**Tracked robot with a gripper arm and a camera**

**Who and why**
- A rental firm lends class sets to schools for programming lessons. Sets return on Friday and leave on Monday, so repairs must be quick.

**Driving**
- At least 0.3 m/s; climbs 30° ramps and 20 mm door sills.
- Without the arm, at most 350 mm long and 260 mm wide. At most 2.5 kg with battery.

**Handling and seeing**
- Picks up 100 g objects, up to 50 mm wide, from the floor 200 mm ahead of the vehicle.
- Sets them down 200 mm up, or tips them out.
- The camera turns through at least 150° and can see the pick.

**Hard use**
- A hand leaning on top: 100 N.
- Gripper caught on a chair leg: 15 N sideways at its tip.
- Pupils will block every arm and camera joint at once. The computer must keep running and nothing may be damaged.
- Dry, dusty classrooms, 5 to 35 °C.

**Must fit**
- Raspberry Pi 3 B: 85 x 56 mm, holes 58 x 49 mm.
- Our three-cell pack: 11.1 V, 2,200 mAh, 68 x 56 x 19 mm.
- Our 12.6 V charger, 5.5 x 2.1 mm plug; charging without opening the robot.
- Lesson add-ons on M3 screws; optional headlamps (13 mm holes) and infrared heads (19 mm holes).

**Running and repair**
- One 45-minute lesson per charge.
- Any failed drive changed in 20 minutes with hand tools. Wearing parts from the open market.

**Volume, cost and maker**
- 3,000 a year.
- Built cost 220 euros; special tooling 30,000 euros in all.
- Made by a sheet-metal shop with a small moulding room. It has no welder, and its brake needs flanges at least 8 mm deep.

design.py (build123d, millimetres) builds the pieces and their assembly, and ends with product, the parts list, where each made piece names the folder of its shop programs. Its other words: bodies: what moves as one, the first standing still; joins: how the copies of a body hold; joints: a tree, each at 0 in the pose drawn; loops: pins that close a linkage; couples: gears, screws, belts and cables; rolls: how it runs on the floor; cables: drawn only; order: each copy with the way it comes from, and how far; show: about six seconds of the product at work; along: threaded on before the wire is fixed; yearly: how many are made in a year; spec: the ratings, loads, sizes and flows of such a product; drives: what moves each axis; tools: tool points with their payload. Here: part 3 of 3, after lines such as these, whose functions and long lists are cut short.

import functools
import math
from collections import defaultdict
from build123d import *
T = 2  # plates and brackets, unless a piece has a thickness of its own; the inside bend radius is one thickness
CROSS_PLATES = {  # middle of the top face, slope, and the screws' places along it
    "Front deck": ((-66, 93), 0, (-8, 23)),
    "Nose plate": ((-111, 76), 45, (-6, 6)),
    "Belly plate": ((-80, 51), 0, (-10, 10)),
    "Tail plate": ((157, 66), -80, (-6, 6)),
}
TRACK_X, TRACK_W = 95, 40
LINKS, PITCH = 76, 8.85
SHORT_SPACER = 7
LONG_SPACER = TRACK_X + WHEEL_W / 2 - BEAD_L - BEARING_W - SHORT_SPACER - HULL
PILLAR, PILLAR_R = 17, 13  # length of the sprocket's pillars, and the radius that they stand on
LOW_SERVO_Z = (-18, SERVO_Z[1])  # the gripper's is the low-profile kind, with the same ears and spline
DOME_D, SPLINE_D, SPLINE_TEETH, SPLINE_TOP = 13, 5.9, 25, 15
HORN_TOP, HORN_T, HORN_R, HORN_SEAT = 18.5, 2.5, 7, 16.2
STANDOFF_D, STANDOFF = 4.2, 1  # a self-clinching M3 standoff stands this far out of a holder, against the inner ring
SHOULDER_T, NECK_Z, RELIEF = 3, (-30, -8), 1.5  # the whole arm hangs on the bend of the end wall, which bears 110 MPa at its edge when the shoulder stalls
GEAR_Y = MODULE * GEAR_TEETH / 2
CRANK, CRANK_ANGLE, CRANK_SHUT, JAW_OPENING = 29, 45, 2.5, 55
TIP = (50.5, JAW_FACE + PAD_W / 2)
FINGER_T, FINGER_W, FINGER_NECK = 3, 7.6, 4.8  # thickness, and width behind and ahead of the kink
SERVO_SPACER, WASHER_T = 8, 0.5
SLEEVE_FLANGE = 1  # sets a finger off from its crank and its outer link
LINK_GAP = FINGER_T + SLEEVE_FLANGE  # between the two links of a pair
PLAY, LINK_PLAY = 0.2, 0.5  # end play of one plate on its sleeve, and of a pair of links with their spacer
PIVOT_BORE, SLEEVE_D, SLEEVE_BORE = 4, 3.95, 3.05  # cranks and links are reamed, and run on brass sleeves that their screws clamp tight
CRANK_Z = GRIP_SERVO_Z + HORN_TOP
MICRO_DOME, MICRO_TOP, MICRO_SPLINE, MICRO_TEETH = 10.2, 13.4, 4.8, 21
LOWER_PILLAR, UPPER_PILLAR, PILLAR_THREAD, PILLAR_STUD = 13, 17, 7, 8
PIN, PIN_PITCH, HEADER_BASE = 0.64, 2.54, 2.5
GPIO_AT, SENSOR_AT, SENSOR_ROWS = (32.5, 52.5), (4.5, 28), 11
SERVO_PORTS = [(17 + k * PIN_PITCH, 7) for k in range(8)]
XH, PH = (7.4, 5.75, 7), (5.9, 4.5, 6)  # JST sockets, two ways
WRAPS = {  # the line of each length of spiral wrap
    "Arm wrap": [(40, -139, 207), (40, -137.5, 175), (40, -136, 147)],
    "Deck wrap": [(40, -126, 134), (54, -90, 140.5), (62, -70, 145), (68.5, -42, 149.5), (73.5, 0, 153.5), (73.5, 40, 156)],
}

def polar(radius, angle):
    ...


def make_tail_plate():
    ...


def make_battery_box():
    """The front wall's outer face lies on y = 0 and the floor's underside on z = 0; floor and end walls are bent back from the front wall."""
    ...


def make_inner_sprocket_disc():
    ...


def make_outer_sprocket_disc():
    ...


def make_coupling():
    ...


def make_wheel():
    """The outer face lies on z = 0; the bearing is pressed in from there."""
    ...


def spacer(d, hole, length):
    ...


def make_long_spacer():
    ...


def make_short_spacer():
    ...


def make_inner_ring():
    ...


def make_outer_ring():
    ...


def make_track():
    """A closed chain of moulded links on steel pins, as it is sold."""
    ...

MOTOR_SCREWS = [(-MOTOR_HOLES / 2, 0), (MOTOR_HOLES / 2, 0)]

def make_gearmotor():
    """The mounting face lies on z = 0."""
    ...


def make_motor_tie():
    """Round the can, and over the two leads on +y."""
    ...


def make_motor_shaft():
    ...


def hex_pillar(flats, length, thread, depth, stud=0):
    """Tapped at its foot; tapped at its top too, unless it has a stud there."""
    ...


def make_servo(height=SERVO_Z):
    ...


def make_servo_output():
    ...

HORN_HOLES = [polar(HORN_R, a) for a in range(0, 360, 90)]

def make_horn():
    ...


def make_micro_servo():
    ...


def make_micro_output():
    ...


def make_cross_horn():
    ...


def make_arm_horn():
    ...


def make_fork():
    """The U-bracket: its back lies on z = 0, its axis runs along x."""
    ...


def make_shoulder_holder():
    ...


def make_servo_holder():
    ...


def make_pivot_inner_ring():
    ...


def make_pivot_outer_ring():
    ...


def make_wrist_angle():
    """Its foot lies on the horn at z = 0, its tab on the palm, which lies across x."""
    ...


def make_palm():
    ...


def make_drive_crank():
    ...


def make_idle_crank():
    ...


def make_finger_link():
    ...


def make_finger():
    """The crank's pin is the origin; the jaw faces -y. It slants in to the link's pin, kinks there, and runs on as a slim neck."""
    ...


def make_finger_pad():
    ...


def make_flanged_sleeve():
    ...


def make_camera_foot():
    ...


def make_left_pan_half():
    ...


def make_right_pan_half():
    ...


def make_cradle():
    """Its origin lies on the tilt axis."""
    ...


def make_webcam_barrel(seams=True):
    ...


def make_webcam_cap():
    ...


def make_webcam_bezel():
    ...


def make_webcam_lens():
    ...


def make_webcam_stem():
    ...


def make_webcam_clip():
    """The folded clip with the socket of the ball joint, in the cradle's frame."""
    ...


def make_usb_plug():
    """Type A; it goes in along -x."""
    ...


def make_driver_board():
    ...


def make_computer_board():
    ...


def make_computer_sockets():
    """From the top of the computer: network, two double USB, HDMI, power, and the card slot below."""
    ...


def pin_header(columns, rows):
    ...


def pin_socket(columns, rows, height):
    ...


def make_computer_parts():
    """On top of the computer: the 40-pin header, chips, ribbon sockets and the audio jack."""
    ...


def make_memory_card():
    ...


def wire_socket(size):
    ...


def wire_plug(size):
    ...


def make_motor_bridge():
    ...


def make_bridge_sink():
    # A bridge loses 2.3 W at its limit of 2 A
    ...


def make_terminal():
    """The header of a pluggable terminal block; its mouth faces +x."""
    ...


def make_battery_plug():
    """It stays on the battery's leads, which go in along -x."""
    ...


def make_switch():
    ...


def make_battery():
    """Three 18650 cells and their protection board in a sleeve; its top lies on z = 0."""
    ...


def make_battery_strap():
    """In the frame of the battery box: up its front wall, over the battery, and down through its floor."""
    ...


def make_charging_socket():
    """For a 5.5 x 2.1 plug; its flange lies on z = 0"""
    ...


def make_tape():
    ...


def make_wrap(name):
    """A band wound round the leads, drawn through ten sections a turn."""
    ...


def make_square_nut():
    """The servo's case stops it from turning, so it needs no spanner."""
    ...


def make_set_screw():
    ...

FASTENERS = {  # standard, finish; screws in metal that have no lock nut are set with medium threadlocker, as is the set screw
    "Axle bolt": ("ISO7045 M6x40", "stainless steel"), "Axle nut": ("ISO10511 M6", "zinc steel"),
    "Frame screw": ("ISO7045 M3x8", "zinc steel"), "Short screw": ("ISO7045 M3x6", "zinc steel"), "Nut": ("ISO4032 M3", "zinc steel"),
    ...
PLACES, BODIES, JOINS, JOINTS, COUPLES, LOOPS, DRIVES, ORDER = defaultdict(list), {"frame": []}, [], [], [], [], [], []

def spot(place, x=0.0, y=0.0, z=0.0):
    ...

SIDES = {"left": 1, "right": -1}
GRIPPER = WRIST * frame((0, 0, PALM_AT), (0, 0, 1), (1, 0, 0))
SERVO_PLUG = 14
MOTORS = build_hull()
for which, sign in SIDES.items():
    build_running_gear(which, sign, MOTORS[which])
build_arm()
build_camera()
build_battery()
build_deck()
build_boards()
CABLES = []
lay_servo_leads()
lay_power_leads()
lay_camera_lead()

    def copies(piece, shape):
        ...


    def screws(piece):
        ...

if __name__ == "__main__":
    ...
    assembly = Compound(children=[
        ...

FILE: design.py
        *copies("Tail plate", make_tail_plate()),  # Tail plate
        *copies("Battery box", make_battery_box()),  # Battery box
        *copies("Inner sprocket disc", make_inner_sprocket_disc()),  # Inner sprocket disc
        *copies("Outer sprocket disc", make_outer_sprocket_disc()),  # Outer sprocket disc
        *copies("Coupling", make_coupling()),  # Coupling
        *copies("Wheel", make_wheel()),  # Wheel
        *copies("Long spacer", make_long_spacer()),  # Long spacer
        *copies("Short spacer", make_short_spacer()),  # Short spacer
        *copies("Fork", make_fork()),  # Fork
        *copies("Shoulder holder", make_shoulder_holder()),  # Shoulder holder
        *copies("Servo holder", make_servo_holder()),  # Servo holder
        *copies("Wrist angle", make_wrist_angle()),  # Wrist angle
        *copies("Palm", make_palm()),  # Palm
        *copies("Drive crank", make_drive_crank()),  # Drive crank
        *copies("Idle crank", make_idle_crank()),  # Idle crank
        *copies("Finger link", make_finger_link()),  # Finger link
        *copies("Finger", make_finger()),  # Finger
        *copies("Finger pad", make_finger_pad()),  # Finger pad
        *copies("Camera foot", make_camera_foot()),  # Camera foot
        *copies("Left pan half", make_left_pan_half()),  # Left pan half
        *copies("Right pan half", make_right_pan_half()),  # Right pan half
        *copies("Cradle", make_cradle()),  # Cradle
        *copies("Driver board", make_driver_board()),  # Driver board
        *copies("Track", make_track()),  # Track
        *copies("Gearmotor", make_gearmotor()),  # Gearmotor
        *copies("Motor shaft", make_motor_shaft()),  # Motor shaft
        *copies("Set screw", make_set_screw()),  # Set screw
        *copies("Servo", make_servo()),  # Servo
        *copies("Servo output", make_servo_output()),  # Servo output
        *copies("Shoulder servo", make_servo()),  # Shoulder servo
        *copies("Shoulder servo output", make_servo_output()),  # Shoulder servo output
        *copies("Gripper servo", make_servo(LOW_SERVO_Z)),  # Gripper servo
        *copies("Gripper servo output", make_servo_output()),  # Gripper servo output
        *copies("Motor tie", make_motor_tie()),  # Motor tie
        *copies("Charging socket", make_charging_socket()),  # Charging socket
        *copies("Washer", spacer(7, 3.2, WASHER_T)),  # Washer
        *copies("Horn", make_horn()),  # Horn
        *copies("Micro servo", make_micro_servo()),  # Micro servo
        *copies("Micro output", make_micro_output()),  # Micro output
        *copies("Cross horn", make_cross_horn()),  # Cross horn
        *copies("Arm horn", make_arm_horn()),  # Arm horn
        *copies("Pivot inner ring", make_pivot_inner_ring()),  # Pivot inner ring
        *copies("Pivot outer ring", make_pivot_outer_ring()),  # Pivot outer ring
        *copies("Webcam clip", make_webcam_clip()),  # Webcam clip
        *copies("Webcam stem", make_webcam_stem()),  # Webcam stem
        *copies("Webcam bezel", make_webcam_bezel()),  # Webcam bezel
        *copies("Webcam lens", make_webcam_lens()),  # Webcam lens
        *copies("Webcam barrel", make_webcam_barrel()),  # Webcam barrel
        *copies("Webcam cap", make_webcam_cap()),  # Webcam cap
        *copies("USB plug", make_usb_plug()),  # USB plug
        *copies("Computer board", make_computer_board()),  # Computer board
        *copies("Computer sockets", make_computer_sockets()),  # Computer sockets
        *copies("Computer parts", make_computer_parts()),  # Computer parts
        *copies("Memory card", make_memory_card()),  # Memory card
        *copies("Motor socket", wire_socket(XH)),  # Motor socket
        *copies("Motor plug", wire_plug(XH)),  # Motor plug
        *copies("Charge header", wire_socket(PH)),  # Charge header
        *copies("Charge plug", wire_plug(PH)),  # Charge plug
        *copies("Motor bridge", make_motor_bridge()),  # Motor bridge
        *copies("Bridge sink", make_bridge_sink()),  # Bridge sink
        *copies("Terminal", make_terminal()),  # Terminal
        *copies("Battery", make_battery()),  # Battery
        *copies("Battery plug", make_battery_plug()),  # Battery plug
        *copies("Battery strap", make_battery_strap()),  # Battery strap
        *copies("Bearing inner ring", make_inner_ring()),  # Bearing inner ring
        *copies("Bearing outer ring", make_outer_ring()),  # Bearing outer ring
        *copies("Sprocket pillar", hex_pillar(4.7, PILLAR, 3, 6)),  # Sprocket pillar
        *copies("Shoulder standoff", spacer(STANDOFF_D, 3, SHOULDER_T + STANDOFF)),  # Shoulder standoff
        *copies("Elbow standoff", spacer(STANDOFF_D, 3, T + STANDOFF)),  # Elbow standoff
        *copies("Servo spacer", spacer(6, 3.2, SERVO_SPACER)),  # Servo spacer
        *copies("Crank spacer", spacer(7, 3.2, CRANK_Z - T / 2)),  # Crank spacer
        *copies("Link spacer", spacer(7, PIVOT_BORE + 0.2, LINK_GAP)),  # Link spacer
        *copies("Link sleeve", spacer(SLEEVE_D, SLEEVE_BORE, LINK_GAP + 2 * T + LINK_PLAY)),  # Link sleeve
        *copies("Pivot sleeve", spacer(SLEEVE_D, SLEEVE_BORE, T + PLAY)),  # Pivot sleeve
        *copies("Flanged sleeve", make_flanged_sleeve()),  # Flanged sleeve
        *copies("Lower pillar", hex_pillar(5, LOWER_PILLAR, 2.5, PILLAR_THREAD, PILLAR_STUD)),  # Lower pillar
        *copies("Upper pillar", hex_pillar(5, UPPER_PILLAR, 2.5, PILLAR_THREAD)),  # Upper pillar
        *copies("Header socket", pin_socket(20, 2, UPPER_PILLAR - HEADER_BASE)),  # Header socket
        *copies("Servo header", pin_header(len(SERVO_PORTS), 3)),  # Servo header
        *copies("Sensor header", pin_header(2, SENSOR_ROWS)),  # Sensor header
        *copies("Servo plug", pin_socket(1, 3, SERVO_PLUG)),  # Servo plug
        *copies("Main switch", make_switch()),  # Main switch
        *copies("Battery tape", make_tape()),  # Battery tape
        *copies("Arm wrap", make_wrap("Arm wrap")),  # Arm wrap
        *copies("Deck wrap", make_wrap("Deck wrap")),  # Deck wrap
        *screws("Axle bolt"),  # Axle bolt
        *screws("Axle nut"),  # Axle nut
        *screws("Frame screw"),  # Frame screw
        *screws("Short screw"),  # Short screw
        *screws("Nut"),  # Nut
        *screws("Sprocket screw"),  # Sprocket screw
        *screws("Button screw"),  # Button screw
        *screws("Thin nut"),  # Thin nut
        *screws("Motor screw"),  # Motor screw
        *screws("Bearing screw"),  # Bearing screw
        *screws("Socket nut"),  # Socket nut
        *screws("Ear screw"),  # Ear screw
        *screws("Black ear screw"),  # Black ear screw
        *copies("Ear nut", make_square_nut()),  # Ear nut
        *screws("Cradle screw"),  # Cradle screw
        *screws("Knee screw"),  # Knee screw
        *screws("Horn screw"),  # Horn screw
        *screws("Palm screw"),  # Palm screw
        *screws("Spacer screw"),  # Spacer screw
        *screws("Pivot screw"),  # Pivot screw
        *screws("Pad screw"),  # Pad screw
        *screws("Lock nut"),  # Lock nut
        *screws("Tub screw"),  # Tub screw
        *screws("Small horn screw"),  # Small horn screw
        *screws("Spline screw"),  # Spline screw
        *screws("Pillar screw"),  # Pillar screw
    ])


def made(name, material, finish):
    return {name: {"folder": name.lower().replace(" ", "_"), "material": material, "finish": finish}}


def bought(name, what, finish, material, grams=None, **more):
    return {name: {"bought": what, "finish": finish, "material": material, **({"grams": grams} if grams else {}), **more}}


def thread(d, pitch, z0, z1, points=((0, 0),), male=False):
    return [{"male": male, "d": d, "pitch": pitch, "from": [x, y, z0], "to": [x, y, z1]} for x, y in points]


SHEET, BLUE, BLACK = "aluminium 5052-H32", "#3563d0 anodised", "#232325 anodised"
MOTOR = "DC gear motor 25 mm, 12 V 1.5 A, 34:1, 350 rpm"
SERVOS = {  # and the grams of each case with what it holds
    "Servo": ("standard servo MG996R class 6 V 2.5 A, stall 1.0 N m, metal gears, with potentiometer, 500 mm lead", 51),
    "Shoulder servo": ("standard servo 15 kg cm class 6 V 2.5 A, stall 1.5 N m, metal gears, with potentiometer, 400 mm lead", 54),
    "Gripper servo": ("low-profile standard servo 6 V 2 A, stall 0.9 N m, metal gears, with potentiometer, 700 mm lead", 41),
}
MICRO = "micro servo SG90 6 V 0.7 A, with potentiometer, 400 mm lead"
WEBCAM_UNIT, COMPUTER_UNIT = "USB webcam 480p 5 V 0.2 A on a folding clip, with friction ball joint", "Raspberry Pi 3 B single-board computer 5 V 2.5 A with Wi-Fi"
PIECES = [
    *[made(n, SHEET, BLUE) for n in ("Left side plate", "Right side plate", "Upper deck", *CROSS_PLATES, "Inner sprocket disc", "Outer sprocket disc")],
    *[made(n, SHEET, BLACK) for n in ("Battery box", "Fork", "Shoulder holder", "Servo holder", "Wrist angle", "Palm", "Drive crank", "Idle crank", "Finger link", "Finger", "Finger pad")],
    *[made(n, "ABS", "black plastic") for n in ("Camera foot", "Left pan half", "Right pan half", "Cradle")],
    made("Wheel", "acetal (POM)", "black plastic"),
    made("Coupling", "aluminium 6061-T6", "aluminium"),
    made("Driver board", "FR4", "white plastic"),
    bought("Track", f"plastic tank track chain {LINKS * PITCH:.0f} mm long, {TRACK_W} wide, on steel pins", "#1d1d1f plastic", "acetal (POM)", 115),
    bought("Gearmotor", MOTOR, "zinc steel", "mild steel S235", 90, threads=thread(3, 0.5, 0, -5.5, MOTOR_SCREWS)),
    bought("Motor shaft", MOTOR, "steel", "steel C45"),
    bought("Sprocket pillar", f"brass hex standoff M3 x {PILLAR}", "brass", "brass C360", threads=thread(3, 0.5, 0, 6) + thread(3, 0.5, PILLAR, PILLAR - 6)),
    {"Set screw": {"bought": "ISO4026 M3x3"}},
    *[{n: {"bought": "BEARING 626"}} for n in ("Bearing inner ring", "Bearing outer ring")],
    *[bought(n, "flanged ball bearing F693ZZ 3 x 8 x 4", "steel", "bearing steel 100Cr6") for n in ("Pivot inner ring", "Pivot outer ring")],
    {"Washer": {"bought": "ISO7089 M3", "finish": "zinc steel"}},
    bought("Motor tie", "cable tie 2.5 x 100", "black plastic", "PA6", flexible=True),
    {"Shoulder standoff": {"bought": f"STANDOFF M3x{SHOULDER_T + STANDOFF}"}},
    {"Elbow standoff": {"bought": f"STANDOFF M3x{T + STANDOFF}"}},
    bought("Long spacer", f"nylon round spacer 6.2 x 11 x {LONG_SPACER:.0f}", "#e6e2d6 plastic", "PA6"),
    bought("Short spacer", f"nylon round spacer 6.2 x 10 x {SHORT_SPACER}", "#e6e2d6 plastic", "PA6"),

    *[bought(n, what, "#1b1b1d plastic", "PA6", grams) for n, (what, grams) in SERVOS.items()],
    *[bought(f"{n} output", what, "brass", "brass C360", 4, threads=thread(3, 0.5, SPLINE_TOP, SPLINE_TOP - 6)) for n, (what, _) in SERVOS.items()],
    bought("Ear nut", "square nut M4, 7 x 7 x 3.2", "blackened steel", "mild steel S235", threads=thread(4, 0.7, 0, 3.2)),
    bought("Horn", "aluminium servo disc horn 25T, 20 mm, four M2.5 on 14", BLACK, "aluminium 6061-T6", threads=thread(2.5, 0.45, HORN_TOP, HORN_TOP - HORN_T, HORN_HOLES)),
    bought("Micro servo", MICRO, "#1c3fb8 plastic", "PC", 8.5),
    bought("Micro output", MICRO, "white plastic", "PA6", 0.5, threads=thread(2, 0.4, MICRO_TOP, MICRO_TOP - 4)),
    bought("Cross horn", "micro servo cross horn 21T", "white plastic", "PA6"),
    bought("Arm horn", "micro servo arm horn 21T", "white plastic", "PA6"),
    bought("Servo spacer", "round spacer 3.2 x 6 x 8", "aluminium", "aluminium 6061-T6"),
    bought("Crank spacer", "round spacer 3.2 x 7 x 6", "brass", "brass C360"),
    bought("Link spacer", "round spacer 4.2 x 7 x 4", "aluminium", "aluminium 6061-T6"),
    bought("Pivot sleeve", "precision spacer sleeve 3 x 4 d8 x 2.2", "brass", "brass C360"),
    bought("Link sleeve", "precision spacer sleeve 3 x 4 d8 x 8.5", "brass", "brass C360"),
    bought("Flanged sleeve", "flanged spacer sleeve 3 x 4 d8 x 3.2, flange 7 x 1", "brass", "brass C360"),
    bought("Webcam clip", WEBCAM_UNIT, "#202022 plastic", "ABS", 19),
    bought("Webcam stem", WEBCAM_UNIT, "#202022 plastic", "ABS", 1),
    bought("Webcam bezel", WEBCAM_UNIT, "#d9dadd paint", "ABS", 12),
    bought("Webcam lens", WEBCAM_UNIT, "#0c0c10 plastic", "glass", 1),
    bought("Webcam barrel", WEBCAM_UNIT, "#202022 plastic", "ABS", 5),
    bought("Webcam cap", WEBCAM_UNIT, "#d9dadd paint", "ABS", 0.4),
    bought("USB plug", "USB type A plug, moulded on the camera's lead", "black plastic", "PVC", 5),
    bought("Computer board", COMPUTER_UNIT, "#2c7a3c plastic", "FR4", 18),
    bought("Computer sockets", COMPUTER_UNIT, "stainless steel", "stainless steel 304", 17),
    bought("Computer parts", COMPUTER_UNIT, "black plastic", "PBT-GF30", 7),
    bought("Memory card", "microSD memory card", "black plastic", "ABS", 0.3),
    bought("Lower pillar", "nylon hex standoff M2.5 x 13, male and female", "white plastic", "PA6",
           threads=thread(2.5, 0.45, 0, PILLAR_THREAD) + thread(2.5, 0.45, LOWER_PILLAR, LOWER_PILLAR + PILLAR_STUD, male=True)),
    bought("Upper pillar", "nylon hex standoff M2.5 x 17", "white plastic", "PA6",
           threads=thread(2.5, 0.45, 0, PILLAR_THREAD) + thread(2.5, 0.45, UPPER_PILLAR, UPPER_PILLAR - PILLAR_THREAD)),
    bought("Header socket", "tall socket header 2 x 20, 2.54 mm", "black plastic", "PBT-GF30", 5),
    bought("Servo header", "pin header 3 x 8, 2.54 mm, 3 A", "black plastic", "PBT-GF30", 1.5),
    bought("Sensor header", "pin header 2 x 11, 2.54 mm, 3 A", "#e0b050 plastic", "PBT-GF30", 1.4),
    bought("Servo plug", "servo plug JR, 3 pins", "black plastic", "PA6"),
    bought("Motor socket", "JST XH socket, 2 pins, 3 A", "white plastic", "PA6"),
    bought("Motor plug", "JST XH plug, 2 pins, 3 A", "white plastic", "PA6"),
    bought("Motor bridge", "DRV8871DDA motor driver chip 45 V 3.6 A", "black plastic", "bakelite"),
    bought("Bridge sink", "self-adhesive heat sink 6.4 x 6.4 x 5", "#202022 paint", "aluminium 6063-T6"),
    bought("Charge header", "JST PH socket, 2 pins, 2 A", "white plastic", "PA6"),
    bought("Charge plug", "JST PH plug, 2 pins, 2 A", "white plastic", "PA6"),
    bought("Terminal", "pluggable terminal block header, 2 ways, 5.08 mm, 16 A", "#6fbf73 plastic", "PA6", 1.2),
    bought("Battery plug", "pluggable terminal block plug, keyed, 2 ways, 5.08 mm, 16 A", "#6fbf73 plastic", "PA6", 3.4),
    bought("Main switch", "latching push switch 30 V 0.3 A", "#58b0e8 plastic", "PA6", 1.5),
    bought("Battery", "Li-ion battery pack 3S 11.1 V 2200 mAh with 15 A protection board and thermistor", "#18181a plastic", "PVC", 150),
    {"Charging socket": {"bought": "JACK 5.5x2.1"}},
    bought("Battery strap", "hook-and-loop strap 12 x 200", "black fabric", "fabric", 2),
    bought("Battery tape", "self-adhesive hook-and-loop tape, 20 mm", "black plastic", "PA6", 1),
    *[bought(n, "spiral cable wrap 10 mm", "#1a1a1c plastic", "HDPE", flexible=True) for n in WRAPS],
    *[{n: {"bought": standard, "finish": finish}} for n, (standard, finish) in FASTENERS.items()],
]

product = {
    "name": "TH tank robot with four-servo arm and pan-tilt camera",
    "yearly": 3000,
    "pieces": {name: piece for entry in PIECES for name, piece in entry.items()},
    "bodies": BODIES,
    "joins": JOINS,
    "joints": sorted(JOINTS, key=lambda joint: joint["on"] in ("drive crank", "idle crank")),
    "couples": COUPLES,
    "loops": LOOPS,
    "drives": DRIVES,
    "rolls": {"along": [0, -1, 0], "wheels": [[f"{name} front wheel", BODIES[f"{name} front wheel"][0]] for name in SIDES], "driven_by": "left front wheel"},
    "tools": [{"on": "Palm-1", "at": spot(GRIPPER, polar(CRANK, CRANK_ANGLE)[0] + TIP[0], 0, CRANK_Z - LINK_GAP + FINGER_T / 2), "payload_kg": 0.1}],
    # Rails: battery 11.1 V (12.6 full) through its keyed plug on J1, the 15 A fuse F1, and Q1 and Q2, which the main switch opens to stop every drive; 12 A with every drive at its peak;
    #   6 V 8 A from converter U2 for gripper, wrist and pan, which draw 5.2 A if all stall; 6 V 8 A from converter U7 for shoulder, elbow and tilt, 5.7 A;
    #   dividers R22/R23 and R32/R33 from the switched battery enable U2 and U7;
    #   each column of J3 has a resettable fuse, F2 to F9, to suit its servo and lead;
    #   5.1 V 3 A from converter U1 for the computer, through its header; 3.3 V from U6 for U5.
    # The pack is charged with 12.6 V 1 A, also when switched off: socket in the tail plate, two wires to J7, resettable fuse F10, and its own protection board.
    # Track motors: bridges U3 and U4 on the battery rail, each limited to 2 A; a red and a black wire each, to J4 and J5.
    # Gripper, wrist, pan, shoulder, elbow, tilt: pulse driver U5, the first six columns of J3; three wires each, and the potentiometer is read inside the servo.
    # Camera: 5 V 0.2 A and data through its USB lead. There are no brakes, fans or other sensors.
    "cables": CABLES,
    "order": ORDER,
    "show": [
        {"move": {"aim": 36}, "seconds": 0.4},
        {"move": {"left track": 300, "right track": 300, "pan": 40, "tilt": 25}, "seconds": 1.1},
        {"move": {"shoulder": 92, "elbow": -64, "wrist": -90, "gripper": 35, "pan": 12, "tilt": 0}, "seconds": 1.4},
        {"move": {"gripper": -25}, "seconds": 0.6},
        {"move": {"shoulder": -20, "elbow": -10, "wrist": 0, "tilt": 35}, "seconds": 1.3},
        {"move": {"left track": 0, "right track": 0, "pan": -40}, "seconds": 1.0},
        {"move": {"shoulder": 0, "elbow": 0, "gripper": 0, "pan": 0, "tilt": 0, "aim": 0}, "seconds": 0.8},
    ],
    "spec": {
        "size": [None, 230, None], "grams": 2240, "volts": 11.1,
        "loads": [
            {"joint": "shoulder", "newton_metres": 1.5}, {"joint": "elbow", "newton_metres": 1.0},  # stalled
            {"on": "Finger-1", "newtons": 15, "way": [1, 0, 0], "at": spot(GRIPPER, polar(CRANK, CRANK_ANGLE)[0] + TIP[0], -GEAR_Y - polar(CRANK, CRANK_ANGLE)[1] - TIP[1], CRANK_Z - SLEEVE_FLANGE)},  # three times what skids the robot round
            {"on": "Upper deck-1", "newtons": 100, "way": [0, 0, -1]},  # a hand
        ],
    },
}
